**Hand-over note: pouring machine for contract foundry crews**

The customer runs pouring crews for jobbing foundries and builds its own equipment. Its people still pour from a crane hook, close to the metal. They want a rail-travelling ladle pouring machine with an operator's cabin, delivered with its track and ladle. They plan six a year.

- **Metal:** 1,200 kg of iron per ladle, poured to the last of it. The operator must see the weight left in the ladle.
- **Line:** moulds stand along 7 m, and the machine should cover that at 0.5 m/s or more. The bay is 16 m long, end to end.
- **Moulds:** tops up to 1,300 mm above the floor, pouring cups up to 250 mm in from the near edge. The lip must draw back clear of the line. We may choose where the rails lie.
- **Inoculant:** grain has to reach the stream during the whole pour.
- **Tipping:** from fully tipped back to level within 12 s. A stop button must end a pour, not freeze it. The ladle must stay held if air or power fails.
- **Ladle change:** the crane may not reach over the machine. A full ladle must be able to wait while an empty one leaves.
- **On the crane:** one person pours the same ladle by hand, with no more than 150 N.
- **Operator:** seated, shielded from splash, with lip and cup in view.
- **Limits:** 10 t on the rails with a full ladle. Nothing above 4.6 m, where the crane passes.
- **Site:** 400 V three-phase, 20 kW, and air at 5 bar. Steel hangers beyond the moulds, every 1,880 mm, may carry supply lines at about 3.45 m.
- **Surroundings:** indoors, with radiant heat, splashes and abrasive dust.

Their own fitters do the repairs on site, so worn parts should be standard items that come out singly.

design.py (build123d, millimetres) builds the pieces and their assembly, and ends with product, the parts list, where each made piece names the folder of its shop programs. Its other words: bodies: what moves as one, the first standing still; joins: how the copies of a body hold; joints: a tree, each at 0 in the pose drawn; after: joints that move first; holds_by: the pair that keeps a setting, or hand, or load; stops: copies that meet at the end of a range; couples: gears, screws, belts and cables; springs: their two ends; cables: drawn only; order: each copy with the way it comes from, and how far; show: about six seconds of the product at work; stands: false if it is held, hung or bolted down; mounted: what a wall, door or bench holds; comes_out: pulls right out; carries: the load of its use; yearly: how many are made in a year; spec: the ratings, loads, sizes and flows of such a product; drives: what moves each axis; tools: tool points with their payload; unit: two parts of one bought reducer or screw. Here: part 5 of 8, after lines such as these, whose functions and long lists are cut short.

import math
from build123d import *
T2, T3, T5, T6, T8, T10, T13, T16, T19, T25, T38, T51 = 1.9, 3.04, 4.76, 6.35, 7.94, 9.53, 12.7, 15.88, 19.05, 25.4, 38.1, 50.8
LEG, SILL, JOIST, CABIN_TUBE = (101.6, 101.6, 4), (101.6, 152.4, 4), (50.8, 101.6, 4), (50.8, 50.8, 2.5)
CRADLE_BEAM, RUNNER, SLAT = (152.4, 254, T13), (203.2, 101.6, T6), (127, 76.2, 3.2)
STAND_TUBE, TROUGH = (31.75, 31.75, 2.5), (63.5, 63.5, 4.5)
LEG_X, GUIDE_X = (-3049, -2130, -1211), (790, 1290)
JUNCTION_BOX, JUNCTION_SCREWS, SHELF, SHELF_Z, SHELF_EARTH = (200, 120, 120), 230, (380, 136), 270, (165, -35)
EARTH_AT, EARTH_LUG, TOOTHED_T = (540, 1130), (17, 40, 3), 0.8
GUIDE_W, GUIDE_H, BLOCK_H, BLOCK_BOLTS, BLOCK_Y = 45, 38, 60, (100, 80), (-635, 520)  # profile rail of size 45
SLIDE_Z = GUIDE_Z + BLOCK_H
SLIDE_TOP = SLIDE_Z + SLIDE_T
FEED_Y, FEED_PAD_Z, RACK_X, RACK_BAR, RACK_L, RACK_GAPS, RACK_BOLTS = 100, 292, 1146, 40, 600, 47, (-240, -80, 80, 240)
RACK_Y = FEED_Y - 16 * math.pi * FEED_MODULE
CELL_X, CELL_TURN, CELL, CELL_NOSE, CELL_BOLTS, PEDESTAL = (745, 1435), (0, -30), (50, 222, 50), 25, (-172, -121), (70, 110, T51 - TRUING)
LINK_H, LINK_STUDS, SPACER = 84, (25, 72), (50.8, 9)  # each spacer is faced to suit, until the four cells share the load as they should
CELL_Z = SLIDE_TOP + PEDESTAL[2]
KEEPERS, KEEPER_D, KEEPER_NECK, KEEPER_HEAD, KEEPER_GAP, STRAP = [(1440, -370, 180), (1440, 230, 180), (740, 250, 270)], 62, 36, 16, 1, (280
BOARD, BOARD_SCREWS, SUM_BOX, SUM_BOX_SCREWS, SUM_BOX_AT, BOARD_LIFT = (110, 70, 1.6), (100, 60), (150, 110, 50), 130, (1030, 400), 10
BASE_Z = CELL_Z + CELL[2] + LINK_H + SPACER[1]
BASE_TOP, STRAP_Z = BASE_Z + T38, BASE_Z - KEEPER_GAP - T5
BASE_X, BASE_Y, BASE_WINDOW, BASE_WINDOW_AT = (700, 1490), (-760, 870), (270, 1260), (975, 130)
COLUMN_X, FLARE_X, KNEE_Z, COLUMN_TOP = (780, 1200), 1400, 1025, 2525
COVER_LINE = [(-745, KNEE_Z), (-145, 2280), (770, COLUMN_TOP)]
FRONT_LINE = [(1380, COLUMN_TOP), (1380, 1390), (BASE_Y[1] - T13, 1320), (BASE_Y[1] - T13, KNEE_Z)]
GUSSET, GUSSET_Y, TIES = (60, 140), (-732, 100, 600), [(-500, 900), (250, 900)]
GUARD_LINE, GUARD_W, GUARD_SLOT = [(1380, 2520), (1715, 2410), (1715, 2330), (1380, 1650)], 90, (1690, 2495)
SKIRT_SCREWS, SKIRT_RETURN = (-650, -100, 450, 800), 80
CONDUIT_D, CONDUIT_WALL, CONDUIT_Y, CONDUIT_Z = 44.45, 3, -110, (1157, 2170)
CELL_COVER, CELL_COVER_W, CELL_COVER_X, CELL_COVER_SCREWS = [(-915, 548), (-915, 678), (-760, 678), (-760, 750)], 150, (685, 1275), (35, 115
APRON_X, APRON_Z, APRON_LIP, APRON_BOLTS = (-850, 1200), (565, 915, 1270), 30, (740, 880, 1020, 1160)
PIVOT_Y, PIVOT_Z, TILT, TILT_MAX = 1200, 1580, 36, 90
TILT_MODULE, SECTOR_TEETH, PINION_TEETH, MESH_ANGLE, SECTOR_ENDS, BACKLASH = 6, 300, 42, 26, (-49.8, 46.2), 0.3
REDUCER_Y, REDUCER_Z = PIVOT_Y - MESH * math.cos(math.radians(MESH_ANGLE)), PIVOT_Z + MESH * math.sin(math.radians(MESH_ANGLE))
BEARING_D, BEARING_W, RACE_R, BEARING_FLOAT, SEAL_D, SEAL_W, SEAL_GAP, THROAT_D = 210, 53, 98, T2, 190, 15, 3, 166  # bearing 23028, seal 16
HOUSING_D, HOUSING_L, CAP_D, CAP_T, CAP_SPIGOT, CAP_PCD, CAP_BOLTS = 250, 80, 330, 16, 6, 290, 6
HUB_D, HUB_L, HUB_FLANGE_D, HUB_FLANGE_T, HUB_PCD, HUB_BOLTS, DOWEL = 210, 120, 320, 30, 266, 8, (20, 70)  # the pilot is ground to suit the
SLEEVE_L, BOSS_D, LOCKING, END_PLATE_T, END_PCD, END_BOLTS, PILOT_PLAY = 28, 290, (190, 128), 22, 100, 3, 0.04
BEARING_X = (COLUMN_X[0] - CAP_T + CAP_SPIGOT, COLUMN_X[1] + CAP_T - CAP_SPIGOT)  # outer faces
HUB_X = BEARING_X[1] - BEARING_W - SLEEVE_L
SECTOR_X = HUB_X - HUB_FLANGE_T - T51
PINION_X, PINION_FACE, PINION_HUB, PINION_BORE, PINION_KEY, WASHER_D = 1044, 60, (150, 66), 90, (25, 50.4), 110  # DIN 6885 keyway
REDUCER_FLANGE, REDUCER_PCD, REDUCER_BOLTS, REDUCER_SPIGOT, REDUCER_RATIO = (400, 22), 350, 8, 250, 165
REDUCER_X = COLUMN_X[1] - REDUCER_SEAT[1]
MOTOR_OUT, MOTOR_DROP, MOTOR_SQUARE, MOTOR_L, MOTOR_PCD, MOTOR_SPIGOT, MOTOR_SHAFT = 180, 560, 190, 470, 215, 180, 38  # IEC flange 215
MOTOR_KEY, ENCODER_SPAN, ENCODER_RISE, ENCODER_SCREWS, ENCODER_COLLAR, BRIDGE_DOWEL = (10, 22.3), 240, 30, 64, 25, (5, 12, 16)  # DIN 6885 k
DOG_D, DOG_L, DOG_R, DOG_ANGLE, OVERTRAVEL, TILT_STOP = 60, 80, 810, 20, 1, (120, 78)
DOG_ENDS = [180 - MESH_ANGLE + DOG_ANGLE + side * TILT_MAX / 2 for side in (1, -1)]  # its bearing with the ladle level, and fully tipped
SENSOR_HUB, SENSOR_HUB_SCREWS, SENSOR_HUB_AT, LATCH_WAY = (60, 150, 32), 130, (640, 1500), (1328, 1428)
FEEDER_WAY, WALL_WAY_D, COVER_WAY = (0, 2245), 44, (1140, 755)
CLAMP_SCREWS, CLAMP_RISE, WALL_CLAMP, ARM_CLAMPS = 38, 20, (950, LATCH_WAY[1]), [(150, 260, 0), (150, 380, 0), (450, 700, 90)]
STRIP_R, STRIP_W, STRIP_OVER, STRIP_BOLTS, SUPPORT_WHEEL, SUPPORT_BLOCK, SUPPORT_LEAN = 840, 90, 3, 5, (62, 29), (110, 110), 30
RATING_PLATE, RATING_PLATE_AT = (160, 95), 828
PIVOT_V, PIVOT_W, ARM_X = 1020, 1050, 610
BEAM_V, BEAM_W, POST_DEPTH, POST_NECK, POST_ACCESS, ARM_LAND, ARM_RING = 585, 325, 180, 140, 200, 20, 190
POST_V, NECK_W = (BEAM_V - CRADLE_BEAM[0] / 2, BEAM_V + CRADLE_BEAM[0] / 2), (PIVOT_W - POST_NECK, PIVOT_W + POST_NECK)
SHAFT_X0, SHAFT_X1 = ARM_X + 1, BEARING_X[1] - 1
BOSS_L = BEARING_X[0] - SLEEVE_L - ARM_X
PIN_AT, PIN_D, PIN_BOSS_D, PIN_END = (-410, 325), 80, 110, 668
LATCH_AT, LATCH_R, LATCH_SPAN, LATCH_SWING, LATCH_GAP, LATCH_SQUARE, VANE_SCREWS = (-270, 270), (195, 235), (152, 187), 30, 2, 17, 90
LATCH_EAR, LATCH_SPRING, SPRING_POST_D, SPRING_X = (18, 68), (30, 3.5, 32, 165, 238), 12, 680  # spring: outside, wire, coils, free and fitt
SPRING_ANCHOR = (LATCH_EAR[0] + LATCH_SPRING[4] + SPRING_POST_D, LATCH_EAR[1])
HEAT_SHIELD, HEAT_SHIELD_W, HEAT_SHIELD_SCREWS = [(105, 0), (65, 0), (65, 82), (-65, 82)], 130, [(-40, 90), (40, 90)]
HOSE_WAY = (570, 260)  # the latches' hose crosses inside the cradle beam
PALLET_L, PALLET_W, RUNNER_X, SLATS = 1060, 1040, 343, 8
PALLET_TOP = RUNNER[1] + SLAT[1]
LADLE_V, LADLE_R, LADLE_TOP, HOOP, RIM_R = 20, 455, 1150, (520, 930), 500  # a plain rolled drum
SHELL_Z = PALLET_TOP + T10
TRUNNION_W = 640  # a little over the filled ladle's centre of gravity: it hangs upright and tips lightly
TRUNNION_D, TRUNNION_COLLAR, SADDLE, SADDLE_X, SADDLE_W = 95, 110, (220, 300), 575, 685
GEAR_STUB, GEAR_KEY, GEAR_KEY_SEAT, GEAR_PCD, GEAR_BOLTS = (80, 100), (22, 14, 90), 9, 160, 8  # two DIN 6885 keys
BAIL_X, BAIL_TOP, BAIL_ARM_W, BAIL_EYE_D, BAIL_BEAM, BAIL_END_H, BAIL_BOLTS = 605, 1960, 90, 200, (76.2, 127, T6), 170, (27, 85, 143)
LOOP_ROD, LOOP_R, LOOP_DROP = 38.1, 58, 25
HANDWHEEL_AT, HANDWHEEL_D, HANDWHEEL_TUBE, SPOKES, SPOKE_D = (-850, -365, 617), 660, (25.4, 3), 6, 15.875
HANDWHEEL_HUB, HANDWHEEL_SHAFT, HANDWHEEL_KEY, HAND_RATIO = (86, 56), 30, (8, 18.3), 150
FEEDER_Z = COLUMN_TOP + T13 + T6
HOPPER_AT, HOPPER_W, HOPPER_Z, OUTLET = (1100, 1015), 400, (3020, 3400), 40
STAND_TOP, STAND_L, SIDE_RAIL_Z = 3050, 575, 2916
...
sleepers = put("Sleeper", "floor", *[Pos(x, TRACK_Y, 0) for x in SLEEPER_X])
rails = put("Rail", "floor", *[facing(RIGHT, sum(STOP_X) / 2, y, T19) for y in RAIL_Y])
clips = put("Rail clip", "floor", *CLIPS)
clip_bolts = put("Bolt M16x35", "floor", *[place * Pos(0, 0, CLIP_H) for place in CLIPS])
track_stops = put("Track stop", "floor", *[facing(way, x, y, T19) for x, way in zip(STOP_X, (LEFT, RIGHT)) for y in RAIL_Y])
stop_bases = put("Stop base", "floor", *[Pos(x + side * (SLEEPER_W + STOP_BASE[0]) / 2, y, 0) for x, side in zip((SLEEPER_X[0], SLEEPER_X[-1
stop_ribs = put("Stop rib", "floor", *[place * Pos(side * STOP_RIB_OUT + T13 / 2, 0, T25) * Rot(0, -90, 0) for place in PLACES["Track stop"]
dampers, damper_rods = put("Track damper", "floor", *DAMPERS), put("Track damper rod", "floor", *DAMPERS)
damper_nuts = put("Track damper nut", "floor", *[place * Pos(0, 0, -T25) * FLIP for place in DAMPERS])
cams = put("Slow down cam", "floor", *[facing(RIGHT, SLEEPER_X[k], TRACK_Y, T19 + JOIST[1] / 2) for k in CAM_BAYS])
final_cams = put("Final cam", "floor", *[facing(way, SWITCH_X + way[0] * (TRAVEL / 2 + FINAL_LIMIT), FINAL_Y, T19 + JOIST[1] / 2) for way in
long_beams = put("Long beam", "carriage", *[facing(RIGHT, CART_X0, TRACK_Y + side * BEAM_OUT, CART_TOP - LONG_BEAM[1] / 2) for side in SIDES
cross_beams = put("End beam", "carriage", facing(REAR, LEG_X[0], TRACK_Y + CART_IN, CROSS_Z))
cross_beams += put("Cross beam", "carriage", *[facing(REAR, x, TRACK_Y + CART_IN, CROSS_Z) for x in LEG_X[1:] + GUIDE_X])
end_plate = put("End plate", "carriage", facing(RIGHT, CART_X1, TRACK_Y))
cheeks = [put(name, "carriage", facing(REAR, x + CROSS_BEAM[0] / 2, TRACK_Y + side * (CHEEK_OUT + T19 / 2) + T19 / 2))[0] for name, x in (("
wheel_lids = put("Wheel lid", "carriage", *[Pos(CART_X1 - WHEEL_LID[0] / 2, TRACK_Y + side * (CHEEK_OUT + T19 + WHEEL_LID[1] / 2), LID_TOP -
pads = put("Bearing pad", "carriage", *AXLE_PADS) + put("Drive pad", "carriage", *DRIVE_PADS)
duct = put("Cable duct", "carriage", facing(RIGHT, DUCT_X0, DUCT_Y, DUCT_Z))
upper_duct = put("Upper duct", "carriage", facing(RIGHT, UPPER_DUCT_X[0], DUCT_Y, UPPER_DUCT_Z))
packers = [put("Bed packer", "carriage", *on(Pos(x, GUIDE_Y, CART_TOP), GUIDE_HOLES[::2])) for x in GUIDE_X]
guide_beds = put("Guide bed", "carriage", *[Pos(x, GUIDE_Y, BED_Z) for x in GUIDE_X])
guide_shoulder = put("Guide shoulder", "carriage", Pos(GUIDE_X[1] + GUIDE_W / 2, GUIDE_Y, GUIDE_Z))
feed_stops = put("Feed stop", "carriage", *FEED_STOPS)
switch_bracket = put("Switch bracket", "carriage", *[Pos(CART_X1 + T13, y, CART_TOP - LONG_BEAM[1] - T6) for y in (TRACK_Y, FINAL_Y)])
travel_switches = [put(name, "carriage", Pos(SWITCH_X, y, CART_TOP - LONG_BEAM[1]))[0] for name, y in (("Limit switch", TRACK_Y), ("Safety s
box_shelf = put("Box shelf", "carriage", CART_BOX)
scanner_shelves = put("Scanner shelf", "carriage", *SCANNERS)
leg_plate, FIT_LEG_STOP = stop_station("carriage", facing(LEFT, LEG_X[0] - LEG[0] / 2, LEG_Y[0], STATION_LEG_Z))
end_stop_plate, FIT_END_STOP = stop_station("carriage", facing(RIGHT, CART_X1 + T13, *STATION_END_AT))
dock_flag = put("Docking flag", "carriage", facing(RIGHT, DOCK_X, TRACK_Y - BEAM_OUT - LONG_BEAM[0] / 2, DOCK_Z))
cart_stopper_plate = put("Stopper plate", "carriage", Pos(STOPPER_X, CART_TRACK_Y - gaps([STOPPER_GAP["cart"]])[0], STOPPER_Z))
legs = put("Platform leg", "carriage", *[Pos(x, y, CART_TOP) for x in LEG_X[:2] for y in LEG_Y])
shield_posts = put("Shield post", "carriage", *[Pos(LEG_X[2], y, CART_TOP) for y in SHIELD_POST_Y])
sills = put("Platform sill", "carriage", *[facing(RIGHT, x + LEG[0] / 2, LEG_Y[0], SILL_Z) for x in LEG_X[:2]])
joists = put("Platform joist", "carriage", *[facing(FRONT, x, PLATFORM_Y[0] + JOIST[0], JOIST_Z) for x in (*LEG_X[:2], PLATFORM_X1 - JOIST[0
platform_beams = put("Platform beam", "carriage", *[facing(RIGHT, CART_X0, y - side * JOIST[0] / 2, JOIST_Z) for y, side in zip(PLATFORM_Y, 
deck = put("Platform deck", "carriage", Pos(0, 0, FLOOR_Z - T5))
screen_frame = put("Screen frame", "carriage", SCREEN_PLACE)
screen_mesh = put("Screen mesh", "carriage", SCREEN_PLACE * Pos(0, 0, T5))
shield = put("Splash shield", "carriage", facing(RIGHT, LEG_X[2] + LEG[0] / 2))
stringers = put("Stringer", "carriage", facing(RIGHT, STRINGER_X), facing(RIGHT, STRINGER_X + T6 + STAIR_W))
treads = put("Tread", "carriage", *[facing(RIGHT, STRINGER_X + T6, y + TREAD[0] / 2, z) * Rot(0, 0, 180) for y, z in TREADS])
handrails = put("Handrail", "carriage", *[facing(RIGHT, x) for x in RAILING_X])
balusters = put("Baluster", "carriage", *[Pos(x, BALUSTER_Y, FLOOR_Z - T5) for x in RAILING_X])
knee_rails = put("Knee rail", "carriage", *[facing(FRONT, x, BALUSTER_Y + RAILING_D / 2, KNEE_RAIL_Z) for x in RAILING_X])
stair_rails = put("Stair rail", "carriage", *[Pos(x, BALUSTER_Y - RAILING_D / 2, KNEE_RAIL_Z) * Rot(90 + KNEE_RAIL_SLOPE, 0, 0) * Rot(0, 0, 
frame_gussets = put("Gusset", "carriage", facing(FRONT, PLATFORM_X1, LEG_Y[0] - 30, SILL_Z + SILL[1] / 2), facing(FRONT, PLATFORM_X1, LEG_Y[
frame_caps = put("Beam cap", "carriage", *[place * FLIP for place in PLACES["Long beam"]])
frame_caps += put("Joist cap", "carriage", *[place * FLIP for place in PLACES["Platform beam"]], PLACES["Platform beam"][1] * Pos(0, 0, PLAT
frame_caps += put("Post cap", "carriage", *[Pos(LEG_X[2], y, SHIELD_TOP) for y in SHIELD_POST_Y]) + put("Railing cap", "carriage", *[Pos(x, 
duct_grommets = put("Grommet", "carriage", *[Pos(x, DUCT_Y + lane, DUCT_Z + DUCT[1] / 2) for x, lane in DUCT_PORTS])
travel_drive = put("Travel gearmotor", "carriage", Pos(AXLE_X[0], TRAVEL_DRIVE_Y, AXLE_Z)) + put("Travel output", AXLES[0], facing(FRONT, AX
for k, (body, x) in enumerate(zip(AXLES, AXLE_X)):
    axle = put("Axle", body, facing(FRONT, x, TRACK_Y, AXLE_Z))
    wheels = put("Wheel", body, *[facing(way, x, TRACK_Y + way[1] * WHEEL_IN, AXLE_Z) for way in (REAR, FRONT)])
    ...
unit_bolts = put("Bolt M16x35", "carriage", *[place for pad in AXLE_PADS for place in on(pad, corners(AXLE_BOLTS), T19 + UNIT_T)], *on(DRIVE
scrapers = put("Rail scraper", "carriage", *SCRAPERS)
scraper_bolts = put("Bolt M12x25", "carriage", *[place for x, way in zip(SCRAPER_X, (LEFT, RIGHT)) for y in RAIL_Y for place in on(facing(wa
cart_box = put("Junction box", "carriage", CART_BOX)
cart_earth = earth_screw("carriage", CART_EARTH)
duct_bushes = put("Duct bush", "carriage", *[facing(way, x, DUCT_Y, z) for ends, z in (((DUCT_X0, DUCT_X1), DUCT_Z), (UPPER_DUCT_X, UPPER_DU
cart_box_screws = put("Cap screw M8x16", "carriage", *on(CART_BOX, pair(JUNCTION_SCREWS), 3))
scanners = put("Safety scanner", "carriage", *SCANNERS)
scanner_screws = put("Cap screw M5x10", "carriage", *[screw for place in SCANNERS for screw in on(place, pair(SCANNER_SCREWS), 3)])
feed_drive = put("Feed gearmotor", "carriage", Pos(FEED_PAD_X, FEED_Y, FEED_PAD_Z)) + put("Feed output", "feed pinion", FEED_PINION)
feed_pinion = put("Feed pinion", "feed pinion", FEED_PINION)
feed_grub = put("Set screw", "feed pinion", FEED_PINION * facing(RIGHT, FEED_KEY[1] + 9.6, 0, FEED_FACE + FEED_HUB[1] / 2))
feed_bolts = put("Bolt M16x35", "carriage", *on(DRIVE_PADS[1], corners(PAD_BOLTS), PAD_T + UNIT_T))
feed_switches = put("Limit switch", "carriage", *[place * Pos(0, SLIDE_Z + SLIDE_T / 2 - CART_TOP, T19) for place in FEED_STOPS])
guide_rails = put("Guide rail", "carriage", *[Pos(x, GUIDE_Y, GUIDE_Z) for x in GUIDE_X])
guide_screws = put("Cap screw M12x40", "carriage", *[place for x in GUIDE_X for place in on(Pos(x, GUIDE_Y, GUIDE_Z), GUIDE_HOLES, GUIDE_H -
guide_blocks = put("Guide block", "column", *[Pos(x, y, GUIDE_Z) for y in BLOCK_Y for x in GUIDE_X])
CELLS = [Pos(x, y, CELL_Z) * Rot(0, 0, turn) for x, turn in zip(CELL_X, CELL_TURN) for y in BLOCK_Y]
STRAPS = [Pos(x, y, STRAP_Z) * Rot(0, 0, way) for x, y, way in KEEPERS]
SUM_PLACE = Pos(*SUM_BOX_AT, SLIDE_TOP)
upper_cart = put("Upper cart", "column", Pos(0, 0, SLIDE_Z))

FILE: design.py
block_bolts = put("Bolt M12x55", "column", *[place for y in BLOCK_Y for x in GUIDE_X for place in on(Pos(x, y, SLIDE_TOP), corners(*BLOCK_BOLTS))])
rack = put("Rack", "column", facing(FRONT, RACK_X, RACK_Y, SLIDE_Z - T2 - RACK_BAR / 2) * Rot(0, 0, 180))
rack_shim = put("Rack shim", "column", Pos(RACK_X, RACK_Y, SLIDE_Z - T2))
rack_bolts = put("Bolt M12x55", "column", *[Pos(RACK_X, RACK_Y + y, SLIDE_TOP) for y in RACK_BOLTS])
pedestals = put("Cell pedestal", "column", *[place * Pos(0, sum(CELL_BOLTS) / 2, -PEDESTAL[2]) for place in CELLS])
cells = put("Load cell", "column", *CELLS)
cell_bolts = put("Bolt M24x80", "column", *[place * Pos(0, y, CELL[2]) for place in CELLS for y in CELL_BOLTS])
links = put("Cell link", "column", *[place * Pos(0, 0, CELL[2]) for place in CELLS])
spacers = put("Load spacer", "column", *[place * Pos(0, 0, CELL[2] + LINK_H) for place in CELLS])
link_nuts = put("Link nut", "column", *[place * Pos(0, 0, BASE_TOP - CELL_Z) for place in CELLS])
keeper_posts = put("Keeper post", "column", *[Pos(x, y, SLIDE_TOP) for x, y, _ in KEEPERS])
straps = put("Check strap", "column", *STRAPS)
strap_shims = put("Strap shim", "column", *[place * Pos(STRAP[0], 0, T5) for place in STRAPS])
strap_bolts = put("Bolt M20x40", "column", *[place * Pos(STRAP[0], 0, 0) * FLIP for place in STRAPS])
keepers = put("Keeper", "column", *[place * Pos(0, 0, T5) for place in STRAPS])
keeper_bolts = put("Bolt M20x100", "column", *[Pos(x, y, BASE_TOP + KEEPER_GAP + KEEPER_HEAD) for x, y, _ in KEEPERS])
weld(upper_cart, pedestals, keeper_posts)
sum_box = put("Summing box", "column", SUM_PLACE)
sum_lid = put("Summing box lid", "column", SUM_PLACE * Pos(0, 0, SUM_BOX[2]))
sum_board = put("Summing board", "column", SUM_PLACE * Pos(0, 0, BOARD_LIFT))
sum_screws = put("Cap screw M5x10", "column", *on(SUM_PLACE, ring_of(SUM_BOX_SCREWS, 2, 90), 3)) + put("Cap screw M3x8", "column", *on(SUM_PLACE, corners(*BOARD_SCREWS), BOARD_LIFT + BOARD[2]))

# ---- column
GUARD_X = SECTOR_X + (T51 - GUARD_W) / 2
BASE_MID = BASE_Z + T38 / 2
base = put("Column base", "column", Pos(0, 0, BASE_Z))
walls = put("Inner wall", "column", facing(RIGHT, COLUMN_X[0])) + put("Outer wall", "column", facing(RIGHT, COLUMN_X[1] - T16))
ties = put("Column tie", "column", *[facing(RIGHT, COLUMN_X[0] + T16, y, z) for y, z in TIES])
front = put("Column front", "column", facing(RIGHT, COLUMN_X[0] + T16))
guard_cheeks = put("Guard cheek", "column", facing(RIGHT, GUARD_X - T3), facing(RIGHT, GUARD_X + GUARD_W))
guard_rim = put("Guard rim", "column", facing(RIGHT, GUARD_X))
roof = put("Column roof", "column", Pos(0, 0, COLUMN_TOP))
foot_plates = put("Foot plate", "column", *[facing(REAR, COLUMN_X[0], y, BASE_TOP) for y in (COVER_LINE[0][0], FRONT_LINE[-1][0] + T13)])
flare = put("Flare", "column", Pos(COLUMN_X[1], 0, KNEE_Z) * Rot(0, FLARE_ANGLE, 0))
gussets = put("Gusset", "column", *[facing(FRONT, COLUMN_X[0], y, BASE_TOP) for y in GUSSET_Y])

conduit = put("Conduit", "column", Pos(COLUMN_X[1] + CONDUIT_D / 2, CONDUIT_Y, CONDUIT_Z[0]))
tilt_stops = put("Tilt stop", "column", *[Pos(COLUMN_X[1] - T16 - TILT_STOP[1] / 2, PIVOT_Y, PIVOT_Z) * Rot(bearing + side * OVERTRAVEL, 0, 0) * Pos(0, DOG_R, side * (DOG_D + T38) / 2 - T38 / 2) * Rot(0, 0, 90)
                                          for bearing, side in zip(DOG_ENDS, (1, -1))])
weld(base, walls, foot_plates, gussets)
weld(ties + front + roof + foot_plates, walls[:1], walls[1:])
weld(guard_cheeks, front, guard_rim)
weld(flare, foot_plates, walls[1:])
weld(gussets, walls[:1])
weld(conduit + tilt_stops, walls[1:])
cover = put("Column cover", "column", facing(RIGHT, COLUMN_X[0]))
skirt = put("Skirt", "column", facing(RIGHT, BASE_X[1]))
apron = [put(name, "column", facing(RIGHT, APRON_X[0], BASE_Y[1]))[0] for name in ("Apron", "Apron top")]
cell_covers = put("Cell cover", "column", *[facing(RIGHT, x) for x in CELL_COVER_X])
COVER_HOLE, COVER_OUT = on_cover(1, COVER_WAY[1], T3)
grommets = put("Grommet", "column", facing((0, COVER_OUT.X, COVER_OUT.Y), COVER_WAY[0], COVER_HOLE.X, COVER_HOLE.Y))
grommets += put("Wall grommet", "column", facing(RIGHT, COLUMN_X[1], *FEEDER_WAY), facing(RIGHT, COLUMN_X[1], *LATCH_WAY), facing(LEFT, COLUMN_X[0], *LATCH_WAY))
cover_sides = put("Cell cover side", "column", *[facing(RIGHT, x + a) for x in CELL_COVER_X for a in (-T3, CELL_COVER_W)])
PLATE_SPOT, PLATE_OUT = on_cover(0, RATING_PLATE_AT, T3)
rating_plate = put("Rating plate", "column", facing((0, PLATE_OUT.X, PLATE_OUT.Y), sum(COLUMN_X) / 2, PLATE_SPOT.X, PLATE_SPOT.Y))
weld(cell_covers, cover_sides)
weld(apron[:1], apron[1:])
join("glue", rating_plate, cover)
cover_bolts = put("Bolt M8x16", "column", *[facing((0, out.X, out.Y), x, spot.X, spot.Y) for spot, out in cover_screws(T3) for x in (COLUMN_X[0] + T16 / 2, COLUMN_X[1] - T16 / 2)],
                  *[facing(RIGHT, BASE_X[1] + T5, y, BASE_MID) for y in SKIRT_SCREWS], *[facing(REAR, x + a, BASE_Y[0] - T3, BASE_MID) for x in CELL_COVER_X for a in CELL_COVER_SCREWS])
cover_bolts += put("Bolt M12x25", "column", *[facing(FRONT, x, BASE_Y[1] + T3, BASE_MID) for x in APRON_BOLTS])
LAND_COLUMN = [*aside("upper cart", [
    step(upper_cart), step(pedestals + keeper_posts, UP), step(rack_shim, DOWN), step(rack, DOWN), *screw_in(rack_bolts), step(sum_box, UP), step(sum_board, UP), *screw_in(sum_screws), step(sum_lid, UP)], UP),
    *screw_in(block_bolts), step(cells, UP), *screw_in(cell_bolts + links, 90), step(spacers, UP, 100), *aside("column", [
    step(base), step(walls[1:], UP), step(tilt_stops, LEFT), step(walls[:1], UP), step(ties, REAR, 1200), step(front, FRONT), step(roof, UP), step(foot_plates[:1], REAR), step(foot_plates[1:], FRONT), step(flare, RIGHT),
    step(gussets, LEFT), step(conduit, RIGHT), step(guard_cheeks, FRONT), step(guard_rim, FRONT), step(strap_shims, DOWN), step(straps, DOWN), *screw_in(strap_bolts)], UP, 600),
    *screw_in(link_nuts + keepers), *screw_in(keeper_bolts, 110)]
CLOSE_COLUMN = [step(cover, (0, -0.8, 0.6)), step(skirt, RIGHT, 40), *aside("apron", [step(apron[:1]), step(apron[1:], UP)], FRONT, 600), *screw_in(rating_plate + grommets[:3]),
                *aside("cell covers", [step(cell_covers), step(cover_sides[::2], LEFT, 50), step(cover_sides[1::2], RIGHT, 50)], REAR), *screw_in(cover_bolts, 30)]

# ---- tilt bearings, sector and drive
PIVOT, SECTOR_TURN = (PIVOT_Y, PIVOT_Z), 180 - MESH_ANGLE + TILT_MAX / 2 - TILT
CARTRIDGES = [facing(RIGHT, COLUMN_X[0] - CAP_T, *PIVOT), facing(LEFT, COLUMN_X[1] + CAP_T, *PIVOT)]
REDUCER = facing(RIGHT, REDUCER_X, REDUCER_Y, REDUCER_Z)
PINION = facing(RIGHT, PINION_X, REDUCER_Y, REDUCER_Z) * Rot(0, 0, -MESH_ANGLE)
SERVO = Pos(REDUCER_X + MOTOR_OUT, REDUCER_Y, REDUCER_Z - MOTOR_DROP)
ENCODER = facing(RIGHT, COLUMN_X[1] + 2 * CAP_T, *PIVOT) * Rot(0, 0, 90)


def on_shaft(x):
    return facing(RIGHT, x, *PIVOT) * Rot(0, 0, SECTOR_TURN)


SHAFT_END = on_shaft(BEARING_X[1])
housings = put("Bearing housing", "column", *CARTRIDGES)
caps = put("Bearing cap", "column", *CARTRIDGES)
outer_rings = put("Pivot bearing outer", "column", *[place * Pos(0, 0, CAP_SPIGOT) for place in CARTRIDGES])
inner_rings = put("Pivot bearing inner", "cradle", *[place * Pos(0, 0, CAP_SPIGOT) for place in CARTRIDGES])
cap_seals = put("Pivot seal", "column", *[place * Pos(0, 0, CAP_SPIGOT - SEAL_W - SEAL_GAP) for place in CARTRIDGES])
housing_seals = put("Pivot seal", "column", *[place * Pos(0, 0, CAP_SPIGOT + BEARING_W + SEAL_W + SEAL_GAP) * FLIP for place in CARTRIDGES])
cap_bolts = put("Bolt M16x50", "column", *[bolt for place in CARTRIDGES for bolt in on(place * FLIP, ring_of(CAP_PCD, CAP_BOLTS), CAP_T)])
shaft = put("Pivot shaft", "cradle", on_shaft(SHAFT_X0))
locating_rings = put("Locating ring", "column", *[CARTRIDGES[1] * Pos(0, 0, CAP_SPIGOT + z) for z in (BEARING_W, -BEARING_FLOAT)])  # the other bearing floats
sleeves = put("Seal sleeve", "cradle", on_shaft(BEARING_X[0] - SLEEVE_L), on_shaft(HUB_X))
shaft_plate = put("Shaft end plate", "cradle", SHAFT_END)
end_bolts = put("Bolt M16x45", "cradle", *on(SHAFT_END, ring_of(END_PCD, END_BOLTS, 90), END_PLATE_T))
hub = put("Sector hub", "cradle", on_shaft(HUB_X) * FLIP)
sector = put("Sector", "cradle", on_shaft(SECTOR_X))
sector_bolts = put("Bolt M20x80", "cradle", *on(on_shaft(SECTOR_X) * FLIP, ring_of(HUB_PCD, HUB_BOLTS, 22.5)))
dowels = put("Sector dowel", "cradle", *on(on_shaft(HUB_X - DOWEL[1]), ring_of(HUB_PCD, HUB_BOLTS)))
DOG = on(on_shaft(SECTOR_X), ring_of(2 * DOG_R, 1, DOG_ANGLE))[0]
dog = put("Stop dog", "cradle", DOG * Pos(0, 0, T51))
sector_bolts += put("Bolt M20x80", "cradle", DOG * FLIP)
SENSORS = facing(RIGHT, COLUMN_X[1], *SENSOR_HUB_AT)
tilt_switches = put("Limit switch", "column", *[facing(RIGHT, COLUMN_X[1], *about_pivot(DOG_R, bearing)) for bearing in DOG_ENDS])
column_earth = earth_screw("column", facing(RIGHT, COLUMN_X[1], *EARTH_AT))
conduit_bushes = put("Conduit bush", "column", PLACES["Conduit"][0] * FLIP, PLACES["Conduit"][0] * Pos(0, 0, CONDUIT_Z[1] - CONDUIT_Z[0]))
join("press", conduit_bushes, conduit)
sensor_hub = put("Sensor hub", "column", SENSORS)
hub_screws = put("Cap screw M5x10", "column", *on(SENSORS * Rot(0, 0, 90), pair(SENSOR_HUB_SCREWS), 3))
pinion = put("Tilt pinion", "tilt pinion", PINION)
pinion_washer = put("Retaining washer", "tilt pinion", PINION * FLIP)
pinion_bolt = put("Bolt M20x40", "tilt pinion", PINION * FLIP * Pos(0, 0, T13))
reducer = put("Tilt reducer", "column", REDUCER) + put("Tilt reducer output", "tilt pinion", PINION * Pos(0, 0, 1)) + put("Tilt reducer input", "tilt rotor", SERVO * Pos(0, 0, 10))
reducer_bolts = put("Bolt M16x40", "column", *on(REDUCER, ring_of(REDUCER_PCD, REDUCER_BOLTS, 22.5), REDUCER_FLANGE[1]))
servo = put("Tilt servo", "column", SERVO) + put("Tilt servo rotor", "tilt rotor", SERVO)
servo_screws = put("Cap screw M12x40", "column", *on(SERVO * FLIP, ring_of(MOTOR_PCD, 4, 45), 16))
magnet = put("Encoder magnet", "cradle", ENCODER)
bridge = put("Encoder bridge", "column", ENCODER * Rot(90, 0, 0))
encoder = put("Tilt encoder", "column", ENCODER * Pos(0, 0, ENCODER_RISE + T3))
encoder_screws = put("Cap screw M8x16", "column", *on(ENCODER, pair(ENCODER_SPAN), T3)) + put("Cap screw M5x12", "column", *on(ENCODER, pair(ENCODER_SCREWS), ENCODER_RISE + T3 + 4))
encoder_nuts = put("Small nut", "column", *under(ENCODER, pair(ENCODER_SCREWS), -ENCODER_RISE))
bridge_dowels = put("Bridge dowel", "column", *on(ENCODER, pair(ENCODER_SPAN, (0, BRIDGE_DOWEL[2])), T3 + 1 - BRIDGE_DOWEL[1]))
join("press", bridge_dowels, caps[1:])  # m6 in holes reamed H7; both drawn at size
join("press", cap_seals + housing_seals, caps + housings)  # the rubber jackets are 0.4 over size, and drawn squeezed
join("press", inner_rings + sleeves, shaft)
join("press", dowels * 2, hub + sector)  # drawn sprung together
FIT_TILT = [
    *aside("sector", [step(hub), step(sector, LEFT, 120), step(dowels + dog, RIGHT, 90), *screw_in(sector_bolts, 90)], REAR, 2200),
    *aside("pivot", [step(shaft), *aside("inner housing", [step(housings[:1]), step(housing_seals[:1], LEFT, 100)], LEFT),
                     step([outer_rings[0], inner_rings[0]], LEFT), step(sleeves[:1], LEFT), *aside("inner cap", [step(caps[:1]), step(cap_seals[:1], RIGHT, 50)], LEFT)], LEFT, 600),
    step(sleeves[1:], RIGHT), *aside("outer housing", [step(housings[1:]), step(housing_seals[1:], RIGHT, 100)], RIGHT),
    step(locating_rings[:1], RIGHT), step([outer_rings[1], inner_rings[1]], RIGHT), step(locating_rings[1:], RIGHT),
    step(shaft_plate, RIGHT), *screw_in(end_bolts), *aside("outer cap", [step(caps[1:]), step(cap_seals[1:], LEFT, 50)], RIGHT), *screw_in(cap_bolts),
    *screw_in(magnet + bridge_dowels), *aside("encoder", [step(bridge), step(encoder, RIGHT), *screw_in(encoder_screws[2:] + encoder_nuts)], RIGHT), *screw_in(encoder_screws[:2]),
    step(pinion, (0, -cos(MESH_ANGLE), sin(MESH_ANGLE)), 800), step(reducer, RIGHT),
    *screw_round(reducer_bolts[2:6], 41, (0, -150, 0), (400, 0, 0)), *screw_round(reducer_bolts[:2] + reducer_bolts[6:], 41, (0, 150, 0), (400, 0, 0)),
    step(pinion_washer, REAR, 700), along(pinion_bolt, (-60, 0, 0), (0, -700, 0)), along(servo, (0, 0, -85), (400, 0, 0)),
    *screw_round(servo_screws[:2], 42, (0, -100, 0), (400, 0, 0)), *screw_round(servo_screws[2:], 42, (0, 100, 0), (400, 0, 0)),
    *screw_in(tilt_switches), step(sensor_hub, RIGHT), *screw_in(hub_screws + conduit_bushes), *[step([part], RIGHT, 30) for part in column_earth]]

# ---- cradle
LEVEL = Pos(0, *PIVOT) * Rot(-TILT, 0, 0) * Pos(0, -PIVOT_V, -PIVOT_W)  # x, v, w
BACK, ABOVE, BELOW = (0, -cos(TILT), sin(TILT)), (0, sin(TILT), cos(TILT)), (0, -sin(TILT), -cos(TILT))
SPOKE = (0, sin(TILT + SUPPORT_LEAN), cos(TILT + SUPPORT_LEAN))  # from the support wheel to the pivot
LATCHES = ("left latch", "right latch")
arms = put("Outer arm", "cradle", LEVEL * facing(RIGHT, -ARM_X - T38)) + put("Pivot arm", "cradle", LEVEL * facing(RIGHT, ARM_X))
cradle_boss = put("Cradle boss", "cradle", on_shaft(ARM_X))
locking = put("Locking assembly", "cradle", on_shaft(ARM_X + (BOSS_L - LOCKING[1]) / 2))
cradle_beam = put("Cradle beam", "cradle", LEVEL * facing(RIGHT, -ARM_X, BEAM_V, BEAM_W))
beam_grommets = put("Beam grommet", "cradle", *[LEVEL * facing(REAR, side * HOSE_WAY[0], POST_V[0], HOSE_WAY[1]) for side in SIDES])
cradle_post = put("Cradle post", "cradle", LEVEL * facing(RIGHT, ARM_X - POST_DEPTH))
post_rims = [put(name, "cradle", LEVEL * facing(RIGHT, ARM_X - POST_DEPTH + T10))[0] for name in ("Post front", "Post back")]
tongues = put("Tongue", "cradle", *[LEVEL * facing(RIGHT, side * RUNNER_X - T38 / 2) for side in SIDES])
weld(cradle_beam, arms, tongues, cradle_post, post_rims)
weld(arms[1:], cradle_boss, post_rims)
weld(post_rims, cradle_post)
weld(post_rims[:1], post_rims[1:])
join("clamp", locking, shaft + cradle_boss)  # tightened with the cradle set level to the rollers
SUPPORT = LEVEL * Pos(ARM_X + T38 + SUPPORT_OUT, PIVOT_V, PIVOT_W) * Rot(-SUPPORT_LEAN, 0, 0) * Pos(0, 0, SUPPORT_WHEEL[1] / 2 + 1 - STRIP_R) * FLIP
CLAMPS = [facing(RIGHT, COLUMN_X[1], *WALL_CLAMP), LEVEL * facing(RIGHT, -ARM_X, *ARM_CLAMPS[0][:2]), *[LEVEL * facing(LEFT, ARM_X, v, w) * Rot(0, 0, -slope) for v, w, slope in ARM_CLAMPS]]
wear_strip = put("Wear strip", "column", facing(RIGHT, COLUMN_X[0] - T13))  # set to the support wheel with shims, which are not drawn
strip_bolts = put("Bolt M8x25", "column", *[facing(LEFT, COLUMN_X[0] - T13, *spot) for spot in STRIP_HOLES])
support_block = put("Support block", "cradle", SUPPORT * Pos(-SUPPORT_OUT, 0, 0))
support_wheel = put("Support wheel stud", "cradle", SUPPORT) + put("Support wheel", "support wheel", SUPPORT)
support_nut = put("Support nut", "cradle", SUPPORT * Pos(0, 0, -T25) * FLIP * Rot(0, 0, 30))
weld(support_block, arms[1:])
FIT_ACTUATORS, FIT_LATCHES, FIT_CLAMPS, SPRINGS = [], [], [], []
for place, body in zip(CLAMPS, ["column"] + ["cradle"] * 4):
    FIT_CLAMPS += [*screw_round(put("Cable clamp", body, place), 120, (0, 0, 1500)), *screw_round(put("Cap screw M5x10", body, *on(place, ring_of(CLAMP_SCREWS, 2, 90), 3)), 120, (0, 0, 1500))]
for body, side in zip(LATCHES, SIDES):
    inward, outward, face = (-side, 0, 0), (side, 0, 0), ARM_X + T38 + LATCH_GAP
    mount = LEVEL * facing(inward, side * ARM_X, *LATCH_AT)
    actuator = put("Latch actuator", "cradle", mount) + put("Latch actuator shaft", body, mount)
    FIT_ACTUATORS += [step(actuator, inward, 100), *screw_in(put("Cap screw M8x16", "cradle", *on(mount, corners(VANE_SCREWS), 8)), 90)]
    FIT_ACTUATORS += [step(put("Actuator shield", "cradle", mount), inward, 100), *screw_in(put("Cap screw M5x10", "cradle", *on(mount, HEAT_SHIELD_SCREWS, T2)), 90)]
    latch = put("Latch", body, LEVEL * facing(RIGHT, side * (face + T13 / 2) - T13 / 2, *LATCH_AT))
    nose = put("Latch block", body, LEVEL * facing(RIGHT, side * (face - T38 / 2) - T38 / 2, *LATCH_AT))
    washer = put("Latch washer", body, LEVEL * facing(outward, side * (face + T13), *LATCH_AT))
    weld(latch, nose)
    FIT_LATCHES += [*aside(body, [step(latch), step(nose, inward, 50)], outward, 60), step(washer, outward, 30),
                    *screw_in(put("Bolt M8x16", body, LEVEL * facing(outward, side * (face + T13 + T5), *LATCH_AT)), 30)]
    centre = LEVEL * Pos(0, *LATCH_AT)
    coil = centre * facing(FRONT, side * SPRING_X, LATCH_EAR[0] + SPRING_POST_D / 2, LATCH_EAR[1])
    spring = put("Latch spring", "cradle", coil)
    eyes = put("Short spring post", body, centre * facing(outward, side * (face + T13), *LATCH_EAR)) + put("Long spring post", "cradle", centre * facing(outward, side * (ARM_X + T38), *SPRING_ANCHOR))
    SPRINGS.append({"copy": spring[0], "from": [body, list(coil.position)], "to": ["cradle", list((coil * Pos(0, 0, LATCH_SPRING[4])).position)]})
    FIT_LATCHES += [*screw_in(eyes, 30), step(spring, BELOW, 200)]
FIT_CRADLE = [step(wear_strip + grommets[3:], LEFT), *screw_in(strip_bolts),
              *aside("cradle", [step(arms[1:]), step(cradle_boss + support_block, RIGHT), step(cradle_beam, LEFT), *[step([plate], LEFT) for plate in post_rims + cradle_post], step(arms[:1], LEFT), step(tongues, BELOW),
                                step(locking, RIGHT), *screw_in(support_wheel + support_nut + beam_grommets), *FIT_ACTUATORS], LEFT, 200), *FIT_CLAMPS]

# ---- pallet and ladle
LADLE = LEVEL * Pos(0, LADLE_V, 0)
PALLET_IN = PALLET_W / 2 - T19
TRUNNIONS = [LADLE * facing(way, way[0] * SADDLE_X, 0, TRUNNION_W) for way in (LEFT, RIGHT)]
runners = put("Runner", "ladle", *[LEVEL * facing(FRONT, side * RUNNER_X, -PALLET_L / 2, RUNNER[1] / 2) for side in SIDES])
slats = put("Slat", "ladle", *[LEVEL * facing(RIGHT, -PALLET_IN, (PALLET_L - SLAT[0]) * (k / (SLATS - 1) - 0.5), PALLET_TOP - SLAT[1] / 2) for k in range(SLATS)])
pallet_sides = put("Pallet side", "ladle", LEVEL * facing(RIGHT, -PALLET_W / 2), LEVEL * facing(RIGHT, PALLET_IN))
pallet_hood = put("Pallet hood", "ladle", LEVEL * facing(RIGHT, -PALLET_IN))
pins = put("Pallet pin", "ladle", *[LEVEL * facing(way, way[0] * PALLET_W / 2, *PIN_AT) for way in (LEFT, RIGHT)])
bottom = put("Ladle bottom", "ladle", LADLE * Pos(0, 0, PALLET_TOP))
shell = put("Ladle shell", "ladle", LADLE * Pos(0, 0, SHELL_Z))
hoop = put("Ladle hoop", "ladle", LADLE * Pos(0, 0, HOOP[0]) * Rot(0, 0, 90))
rims = put("Ladle rim", "ladle", *[LADLE * Pos(0, 0, LADLE_TOP - T38) * Rot(0, 0, turn) for turn in (0, 180)])
spouts = put("Spout", "ladle", LADLE * Pos(0, 0, SHELL_Z) * SPOUT_PLACE) + put("Slag spout", "ladle", LADLE * Pos(0, 0, SHELL_Z) * SLAG_PLACE)
anchors = put("Lining anchor", "ladle", *[LADLE * Pos(0, 0, SHELL_Z) * place for place in ANCHOR_PLACES])
spout_anchors = put("Lining anchor", "ladle", *[LADLE * Pos(0, 0, SHELL_Z) * place for place in SPOUT_ANCHOR_PLACES])

lining = put("Lining", "ladle", LADLE * Pos(0, 0, SHELL_Z))
saddles = put("Trunnion saddle", "ladle", *[LADLE * Pos(side * SADDLE_X, 0, SADDLE_W) * Rot(0, 0, 90 * side) for side in SIDES])
trunnions = put("Keyed trunnion", "ladle", TRUNNIONS[0]) + put("Plain trunnion", "ladle", TRUNNIONS[1])
gear_key = put("Trunnion key", "ladle", *[TRUNNIONS[0] * facing(way, way[0] * (GEAR_STUB[0] / 2 - GEAR_KEY_SEAT), 0, JOURNAL_END + GEAR_STUB[1] / 2) * Rot(0, 0, 90) for way in (RIGHT, LEFT)])
bail_washer = put("Retaining washer", "ladle", TRUNNIONS[1] * Pos(0, 0, JOURNAL_END))
bail_keeper = put("Bolt M20x40", "ladle", TRUNNIONS[1] * Pos(0, 0, JOURNAL_END + T13))
weld(slats, runners[:1], runners[1:], pallet_sides[:1], pallet_sides[1:])
weld(pallet_sides, pallet_hood, pins)
weld(bottom, slats[1:-1], shell)
weld(shell, hoop, rims, spouts, anchors)
weld(spouts[:1], spout_anchors)
weld(saddles, hoop, trunnions)

GEARBOX = TRUNNIONS[0] * Pos(0, 0, JOURNAL_END - 0.5)
HANDWHEEL = LEVEL * facing(RIGHT, *HANDWHEEL_AT)
WHEEL_END = HANDWHEEL * Pos(0, 0, -HANDWHEEL_HUB[1] / 2)
LOOP_PLACE = LADLE * Pos(0, -(BAIL_BEAM[0] + LOOP_ROD) / 2, BAIL_TOP - BAIL_BEAM[1])
bail_arms = put("Bail arm", "bail", *[LADLE * facing(way, way[0] * BAIL_X, 0, TRUNNION_W) for way in (LEFT, RIGHT)])
bail_beam = put("Bail beam", "bail", LADLE * facing(RIGHT, T25 - BAIL_X, 0, BAIL_TOP - BAIL_BEAM[1] / 2))
bail_ends = put("Bail end", "bail", *[LADLE * facing(way, way[0] * (BAIL_X - T25), 0, BAIL_TOP) for way in (LEFT, RIGHT)])
bail_bolts = put("Bolt M20x40", "bail", *[LADLE * facing(way, way[0] * (BAIL_X + T19), 0, BAIL_TOP - drop) for way in (LEFT, RIGHT) for drop in BAIL_BOLTS])
loop = put("Lifting loop", "bail", LOOP_PLACE * facing(REAR, 0, 0, -LOOP_DROP))
gearbox = put("Ladle gearbox", "bail", GEARBOX) + put("Ladle gearbox output", "ladle", GEARBOX * Pos(0, 0, 0.5)) + put("Ladle gearbox input", "handwheel", WHEEL_END)
gearbox_bolts = put("Bolt M12x35", "bail", *on(GEARBOX * FLIP, ring_of(GEAR_PCD, GEAR_BOLTS, 180 / GEAR_BOLTS), T19))
wheel_hub = put("Handwheel hub", "handwheel", WHEEL_END)
spokes = put("Handwheel spoke", "handwheel", *[HANDWHEEL * Rot(0, 0, 23 + 360 * k / SPOKES) * facing(RIGHT, HANDWHEEL_HUB[0] / 2) for k in range(SPOKES)])
wheel_rim = put("Handwheel rim", "handwheel", HANDWHEEL)
wheel_grub = put("Set screw", "handwheel", WHEEL_END * facing(RIGHT, HANDWHEEL_KEY[1] + 9.6, 0, 12))
weld(bail_beam, bail_ends, loop)
weld(spokes, wheel_hub, wheel_rim)
LOAD_LADLE = aside("ladle", [
    step(runners), step(slats, ABOVE), step(pallet_sides[:1], LEFT), step(pallet_sides[1:], RIGHT), *screw_in(pins),
    *aside("shell", [step(shell), step(anchors, ABOVE, 800), step(hoop, BELOW, 800), step(bottom, BELOW), step(spouts, ABOVE), step(rims + spout_anchors, ABOVE), step(saddles[:1], LEFT), step(saddles[1:], RIGHT), *screw_in(trunnions)], ABOVE, 500),
    step(pallet_hood, BACK), {"put": lining, "in_place": "poured"}, *screw_in(gear_key),
    *aside("geared arm", [step(bail_arms[:1]), step(gearbox, LEFT), *screw_in(gearbox_bolts)], LEFT), step(bail_arms[1:], RIGHT), step(bail_washer, RIGHT), *screw_in(bail_keeper),
    *aside("bail beam", [step(bail_beam), *screw_in(bail_ends), step(loop, BACK)], ABOVE), *screw_in(bail_bolts),
    *aside("handwheel", [step(wheel_hub), step(spokes, LEFT), step(wheel_rim, LEFT)], LEFT), *screw_in(wheel_grub)], BACK, 1400)

# ---- inoculator
HOPPER = Pos(*HOPPER_AT, HOPPER_Z[0])
SCREW = facing(FRONT, HOPPER_AT[0], TROUGH_Y[0] - T10, TROUGH_Z)
WORM = facing(REAR, HOPPER_AT[0], TROUGH_Y[0] - T10, TROUGH_Z)
feeder_base = put("Feeder base", "column", Pos(0, 0, FEEDER_Z - T6))
feeder_bolts = put("Bolt M12x20", "column", *on(Pos(0, 0, FEEDER_Z), FEEDER_BOLTS))
stand_posts = put("Stand post", "column", *[Pos(x, y, FEEDER_Z) for x in STAND_X for y in STAND_Y])
side_rails = put("Stand side rail", "column", *[facing(FRONT, x, STAND_Y[0] + STAND_TUBE[0] / 2, z) for x in STAND_X for z in (FEEDER_Z + STAND_TUBE[0] / 2, SIDE_RAIL_Z)])
top_rails = put("Stand top rail", "column", *[facing(RIGHT, STAND_X[0] + STAND_TUBE[0] / 2, y, STAND_TOP - STAND_TUBE[0] / 2) for y in STAND_Y])
hopper = put("Hopper half", "column", HOPPER, HOPPER * Rot(0, 0, 180))
hopper_lid = put("Hopper lid", "column", facing(FRONT, HOPPER_AT[0], HOPPER_AT[1] - HOPPER_W / 2 - 3, HOPPER_Z[1] + T2) * Rot(0, 0, 180))
funnel = put("Funnel side", "column", *[HOPPER * Rot(0, 0, 90 * k) * Pos(0, T2 - HOPPER_W / 2, 0) * Rot(180 - FUNNEL_ANGLE, 0, 0) for k in range(4)])
trough = put("Trough", "column", SCREW * Pos(0, 0, T10))
trough_flange = put("Trough flange", "column", SCREW)
trough_cap = put("Trough cap", "column", facing(FRONT, HOPPER_AT[0], TROUGH_Y[1], TROUGH_Z))
chute = put("Delivery tube", "column", Pos(HOPPER_AT[0], TROUGH_Y[1] + T5, TROUGH_Z - CHUTE_DROP))
fittings = put("Air nozzle", "column", Pos(HOPPER_AT[0], AIR_Y, TROUGH_Z + TROUGH[1] / 2)) + put("Grain sensor", "column", facing(RIGHT, HOPPER_AT[0] + TROUGH[0] / 2, SENSOR_Y, TROUGH_Z))
dosing_drive = put("Dosing gearmotor", "column", WORM) + put("Dosing output", "dosing screw", SCREW)
dosing_bolts = put("Bolt M8x16", "column", *on(WORM, corners(WORM_BOLTS), 8))
spiral_hub = put("Spiral hub", "dosing screw", SCREW * Pos(0, 0, 3))
spiral = put("Dosing spiral", "dosing screw", SCREW * Pos(0, 0, 36))
spiral_grub = put("Set screw", "dosing screw", SCREW * facing(RIGHT, WORM_SHAFT / 2 + 8.5, 0, 13))
stand_caps = put("Stand cap", "column", *[Pos(x, y, STAND_TOP) for x in STAND_X for y in STAND_Y])
motor_foot = put("Motor foot", "column", facing(RIGHT, MOTOR_FOOT_X[0]))
lid_handle = put("Lid handle", "column", facing(FRONT, *LID_HANDLE_AT, HOPPER_Z[1] + T2 + LID_HANDLE[1]) * Rot(0, 0, 180))
weld(hopper_lid, lid_handle)
weld(stand_posts, stand_caps)
weld(feeder_base, stand_posts, trough_flange, motor_foot)
weld(side_rails, stand_posts[::2], stand_posts[1::2])
weld(top_rails, stand_posts[:2], stand_posts[2:])
weld(hopper, funnel)
weld(hopper[:1], hopper[1:], top_rails[:1])
weld(funnel, funnel[1:] + funnel[:1], trough)
weld(trough, trough_flange, trough_cap)
weld(trough_cap, chute)
weld(spiral, spiral_hub)
join("rests", hopper_lid, hopper)
FIT_INOCULATOR = [*aside("inoculator", [
    step(feeder_base), step(stand_posts + motor_foot, UP), step(side_rails, UP, 600),
    *aside("hopper", [step(hopper[:1]), step(hopper[1:], UP, 500), *screw_in(funnel, 300), step(trough, DOWN), step(trough_flange, REAR), step(trough_cap, FRONT)], UP, 600),
    step(top_rails[:1], REAR), step(top_rails[1:], FRONT), step(stand_caps, UP), step(chute, FRONT), *screw_in(fittings, 30)], UP, 1200), *screw_in(feeder_bolts, 30),
    *aside("dosing drive", [step(dosing_drive), *aside("spiral", [step(spiral_hub), step(spiral, FRONT, 60)], FRONT, 80), *screw_in(spiral_grub)], REAR, 700),
    *screw_in(dosing_bolts, 20), *aside("hopper lid", [step(hopper_lid), step(lid_handle, UP)], UP)]

# ---- cabin
POST_X, POST_Y = (CABIN_X[0] + POST / 2, CABIN_X[1] - POST / 2), (CABIN_Y[0] + POST / 2, CABIN_Y[1] - POST / 2)
HEADER_Z = CABIN_Z + WALL_H + POST / 2
GLAZED = [facing(LEFT, CABIN_X[1] - WALL_SET, (CABIN_Y[0] + BAY_Y) / 2, CABIN_Z),
          facing((-cos(BAY_ANGLE), -sin(BAY_ANGLE), 0), CABIN_X[1] - WALL_SET - BAY_IN / 2, BAY_Y + (BAY_RUN + T2 * sin(BAY_ANGLE)) / 2, CABIN_Z),
          facing(REAR, CABIN_X[0] + POST + FRONT_W / 2, CABIN_Y[1] - WALL_SET, CABIN_Z)]
HINGE = (HINGE_X, CABIN_Y[0] - HINGE_D / 2)
LEAF = Pos(*HINGE, 0) * Rot(0, 0, DOOR_OPEN) * Pos(0, HINGE_D / 2 - 2 - DOOR[2], 0)  # on the door's outer face
OUTSIDE, INSIDE = (sin(DOOR_OPEN), -cos(DOOR_OPEN), 0), (-sin(DOOR_OPEN), cos(DOOR_OPEN), 0)
TOW_ARM = Pos(TOW_X, TOW_Y[0], CABIN_TOP + TOW_POST_H) * Rot(TOW_RISE, 0, 0) * facing(FRONT, 0, -60, LEG[1] / 2)
TOW_BOX = TOW_ARM * facing(LEFT, -LEG[0] / 2, 0, TOW_BOX_AT) * Rot(0, 0, 90)
TOWER = Pos(*TOWER_AT, CABIN_TOP)
floor = put("Cabin floor", "carriage", Pos(0, 0, FLOOR_Z))
posts = put("Cabin post", "carriage", *on(Pos(0, 0, CABIN_Z), [(POST_X[0], POST_Y[0]), (POST_X[1], POST_Y[0]), (POST_X[1], BAY_Y - POST / 2), (POST_X[1] - BAY_IN, POST_Y[1]), (POST_X[0], POST_Y[1])]))
jamb = put("Door jamb", "carriage", Pos(JAMB_X, POST_Y[0], CABIN_Z))
headers = put("Rear header", "carriage", facing(RIGHT, CABIN_X[0] + POST, POST_Y[0], HEADER_Z))
headers += put("Side header", "carriage", facing(FRONT, POST_X[1], CABIN_Y[0] + POST, HEADER_Z))
headers += put("Bay header", "carriage", facing((-sin(BAY_ANGLE), cos(BAY_ANGLE), 0), POST_X[1], BAY_Y, HEADER_Z))
headers += put("Front header", "carriage", facing(RIGHT, CABIN_X[0] + POST, POST_Y[1], HEADER_Z))
headers += put("Roof beam", "carriage", facing(FRONT, POST_X[0], CABIN_Y[0] + POST, HEADER_Z))
roof_beam = put("Roof beam", "carriage", facing(FRONT, TOW_X, CABIN_Y[0] + POST, HEADER_Z))
panels = put("Rear wall", "carriage", facing(FRONT, (POST_X[0] + JAMB_X) / 2, CABIN_Y[0] + WALL_SET, CABIN_Z))
panels += [put(name + " wall", "carriage", place)[0] for name, place in zip(("Side", "Bay", "Front"), GLAZED)]
panels += put("Left wall", "carriage", facing(RIGHT, CABIN_X[0] + WALL_SET, sum(CABIN_Y) / 2, CABIN_Z))
panes = [put(name + " pane", "carriage", place * Pos(0, WINDOW_Z - CABIN_Z, T2))[0] for name, place in zip(("Side", "Bay", "Front"), GLAZED)]
cabin_roof = put("Cabin roof", "carriage", Pos(0, 0, CABIN_TOP - T3))
roof_eyes = put("Roof eye", "carriage", *[facing(REAR, x, y, CABIN_TOP) for x, y in ROOF_EYES])
tow_posts = put("Tow post", "carriage", Pos(TOW_X, TOW_Y[0], CABIN_TOP) * Rot(0, 0, 90)) + put("Tow strut", "carriage", Pos(TOW_X, TOW_Y[1], CABIN_TOP) * Rot(0, 0, 90))
tow_arm = put("Tow arm", "carriage", TOW_ARM)
tow_box = put("Junction box", "carriage", TOW_BOX)
tower = put("Signal tower", "carriage", TOWER) + [put(colour + " lamp", "carriage", TOWER * Pos(0, 0, TOWER_POLE + k * TOWER_LAMP[1]))[0] for k, colour in enumerate(("Red", "Green", "Amber"), 1)]
roof_screws = put("Cap screw M8x16", "carriage", *on(TOW_BOX, pair(JUNCTION_SCREWS), 3)) + put("Cap screw M5x12", "carriage", *on(TOWER, pair(TOWER_SCREWS), 4))
tow_ends = put("Arm bush", "carriage", TOW_ARM * FLIP, TOW_ARM * Pos(0, 0, TOW_L))
tow_grommet = put("Arm grommet", "carriage", TOW_ARM * facing(RIGHT, LEG[0] / 2, 0, TOW_PORT))
tow_brace = put("Tow brace", "carriage", facing(RIGHT, TOW_X + LEG[0] / 2 - 2 * LEG[2] - T8, TOW_Y[0] + LEG[1] / 2, CABIN_TOP + TOW_POST_H + LEG[1] / 2 * math.tan(math.radians(TOW_RISE))))
TOW_PLATE = Pos(TOW_X + LEG[0] / 2, RACEWAY_AT[1], DRAG_TOW_Z) * Rot(0, DRAG_SLOPE, 0)
tow_plate = put("Chain plate", "carriage", TOW_PLATE)
tow_nuts = put("Box nut", "carriage", *under(TOW_BOX, pair(JUNCTION_SCREWS), LEG[2]))
tower_nuts = put("Small nut", "carriage", *under(TOWER, pair(TOWER_SCREWS), T3))
FAN = facing(RIGHT, CABIN_X[0] + WALL_SET + T2, *FAN_AT)
fan = put("Cabin fan", "carriage", FAN)
fan_screws = put("Cap screw M5x12", "carriage", *under(FAN, corners(FAN_SCREWS), T2))
fan_nuts = put("Small nut", "carriage", *on(FAN, corners(FAN_SCREWS), 5))
cabin_bolts = put("Bolt M12x25", "carriage", *on(Pos(0, 0, CABIN_Z), CABIN_BOLTS))
HINGES = [facing(REAR, HINGE_X, CABIN_Y[0], z) for z in HINGE_Z]
hinge_pins = put("Weld on hinge lower half", "carriage", *HINGES)
hinge_rings = put("Weld on hinge ring", "carriage", *HINGES)
hinge_caps = put("Weld on hinge upper half", "door", *HINGES)
door = put("Door", "door", LEAF * Pos(DOOR_MID, 0, DOOR_Z))
door_pane = put("Door pane", "door", LEAF * facing(FRONT, DOOR_MID, T2, WINDOW_Z))
door_vent = put("Door vent", "door", LEAF * facing(REAR, DOOR_MID, 0, VENT_Z))
HANDLE = LEAF * facing(REAR, HANDLE_AT[0], 0, HANDLE_AT[1])
SPINDLE_TIP = HANDLE * Pos(0, 0, -SPINDLE_REACH) * FLIP
handle = put("Door rose", "door", HANDLE) + put("Door handle", "door handle", HANDLE)
door_catch = [put(name, "door handle", SPINDLE_TIP * Pos(0, 0, z)) for name, z in (("Door tongue", 0), ("Latch washer", T10), ("Bolt M8x16", T10 + T5))]
handle_screws = put("Cap screw M5x10", "door", *[LEAF * facing(FRONT, HANDLE_AT[0], T2, HANDLE_AT[1] + z) for z, _ in pair(HANDLE_SCREWS)])
weld(floor, posts, jamb, panels)
weld(headers, posts, posts[1:] + posts[:1], panels, cabin_roof)
weld(headers[:1], jamb, roof_beam)
weld(roof_beam, headers[3:4])
weld(panels, posts, jamb + posts[2:] + posts[:1])
weld(cabin_roof, roof_eyes, tow_posts)
weld(tow_arm, tow_posts, tow_brace, tow_plate)
weld(tow_brace, tow_posts[:1])
join("press", tow_ends, tow_arm)
weld(hinge_pins, posts[1:2])
weld(door, hinge_caps, door_vent)
join("glue", panes + door_pane, panels[1:4] + door)  # bonded glazing

# ---- controls
CABINET_PLACE = facing(RIGHT, *CABINET_AT, CABIN_Z)
PANEL_FACE = CABINET_PLACE * Pos(0, CABINET[1] / 2, PANEL_OFF + T6)
DESK_TOP = OPERATOR * Pos(0, DESK_OFF, DESK[2])
cabinet = put("Cabinet", "carriage", CABINET_PLACE)
cabinet_door = put("Cabinet door", "carriage", CABINET_PLACE * Pos(0, 0, CABINET[2]))
mounting_plate = put("Mounting plate", "carriage", PANEL_FACE * Pos(0, 0, -T6))
plate_bolts = put("Panel bolt", "carriage", *on(PANEL_FACE, corners(*PANEL_SCREWS)))
modules = [copy for name, sizes in MODULES.items() for copy in put(name, "carriage", *on(PANEL_FACE, sizes[3]))]

module_bolts = put("Cap screw M5x10", "carriage", *[screw for name in MODULES for place in PLACES[name] for screw in on(place, module_screws(name), 3)])
desk = put("Desk", "carriage", DESK_TOP * facing(RIGHT) * Rot(0, 0, 180))
desk_sides = put("Desk side", "carriage", *[OPERATOR * facing(RIGHT, x, DESK_OFF) for x in (-DESK[0] / 2 - T3, DESK[0] / 2)])
desk_feet = put("Desk foot", "carriage", *on(OPERATOR, DESK_FEET))
desk_bolts = put("Bolt M8x25", "carriage", *on(Pos(0, 0, CABIN_Z), DESK_FOOT_HOLES, T6))
desk_units = put("Joystick", "carriage", *[DESK_TOP * Pos(x, 0, 0) for x in JOYSTICK_X]) + put("Touch panel", "carriage", DESK_TOP)
STOP_BUTTON = DESK_TOP * Pos(*STOP_AT, 0)
desk_units += put("Emergency stop body", "carriage", STOP_BUTTON) + put("Emergency stop head", "carriage", STOP_BUTTON)
stop_contacts = put("Emergency stop nut", "carriage", STOP_BUTTON * Pos(0, 0, EMERGENCY_STOP_PANEL - T3)) + put("Emergency stop contacts", "carriage", STOP_BUTTON)
DESK_HOLES = pair(SCREEN_SCREWS) + [spot for x in JOYSTICK_X for spot in pair(JOYSTICK_SCREWS, (x, 0))]
desk_screws = put("Cap screw M5x12", "carriage", *on(DESK_TOP, DESK_HOLES, 4))
desk_nuts = put("Small nut", "carriage", *under(DESK_TOP, DESK_HOLES, T3))
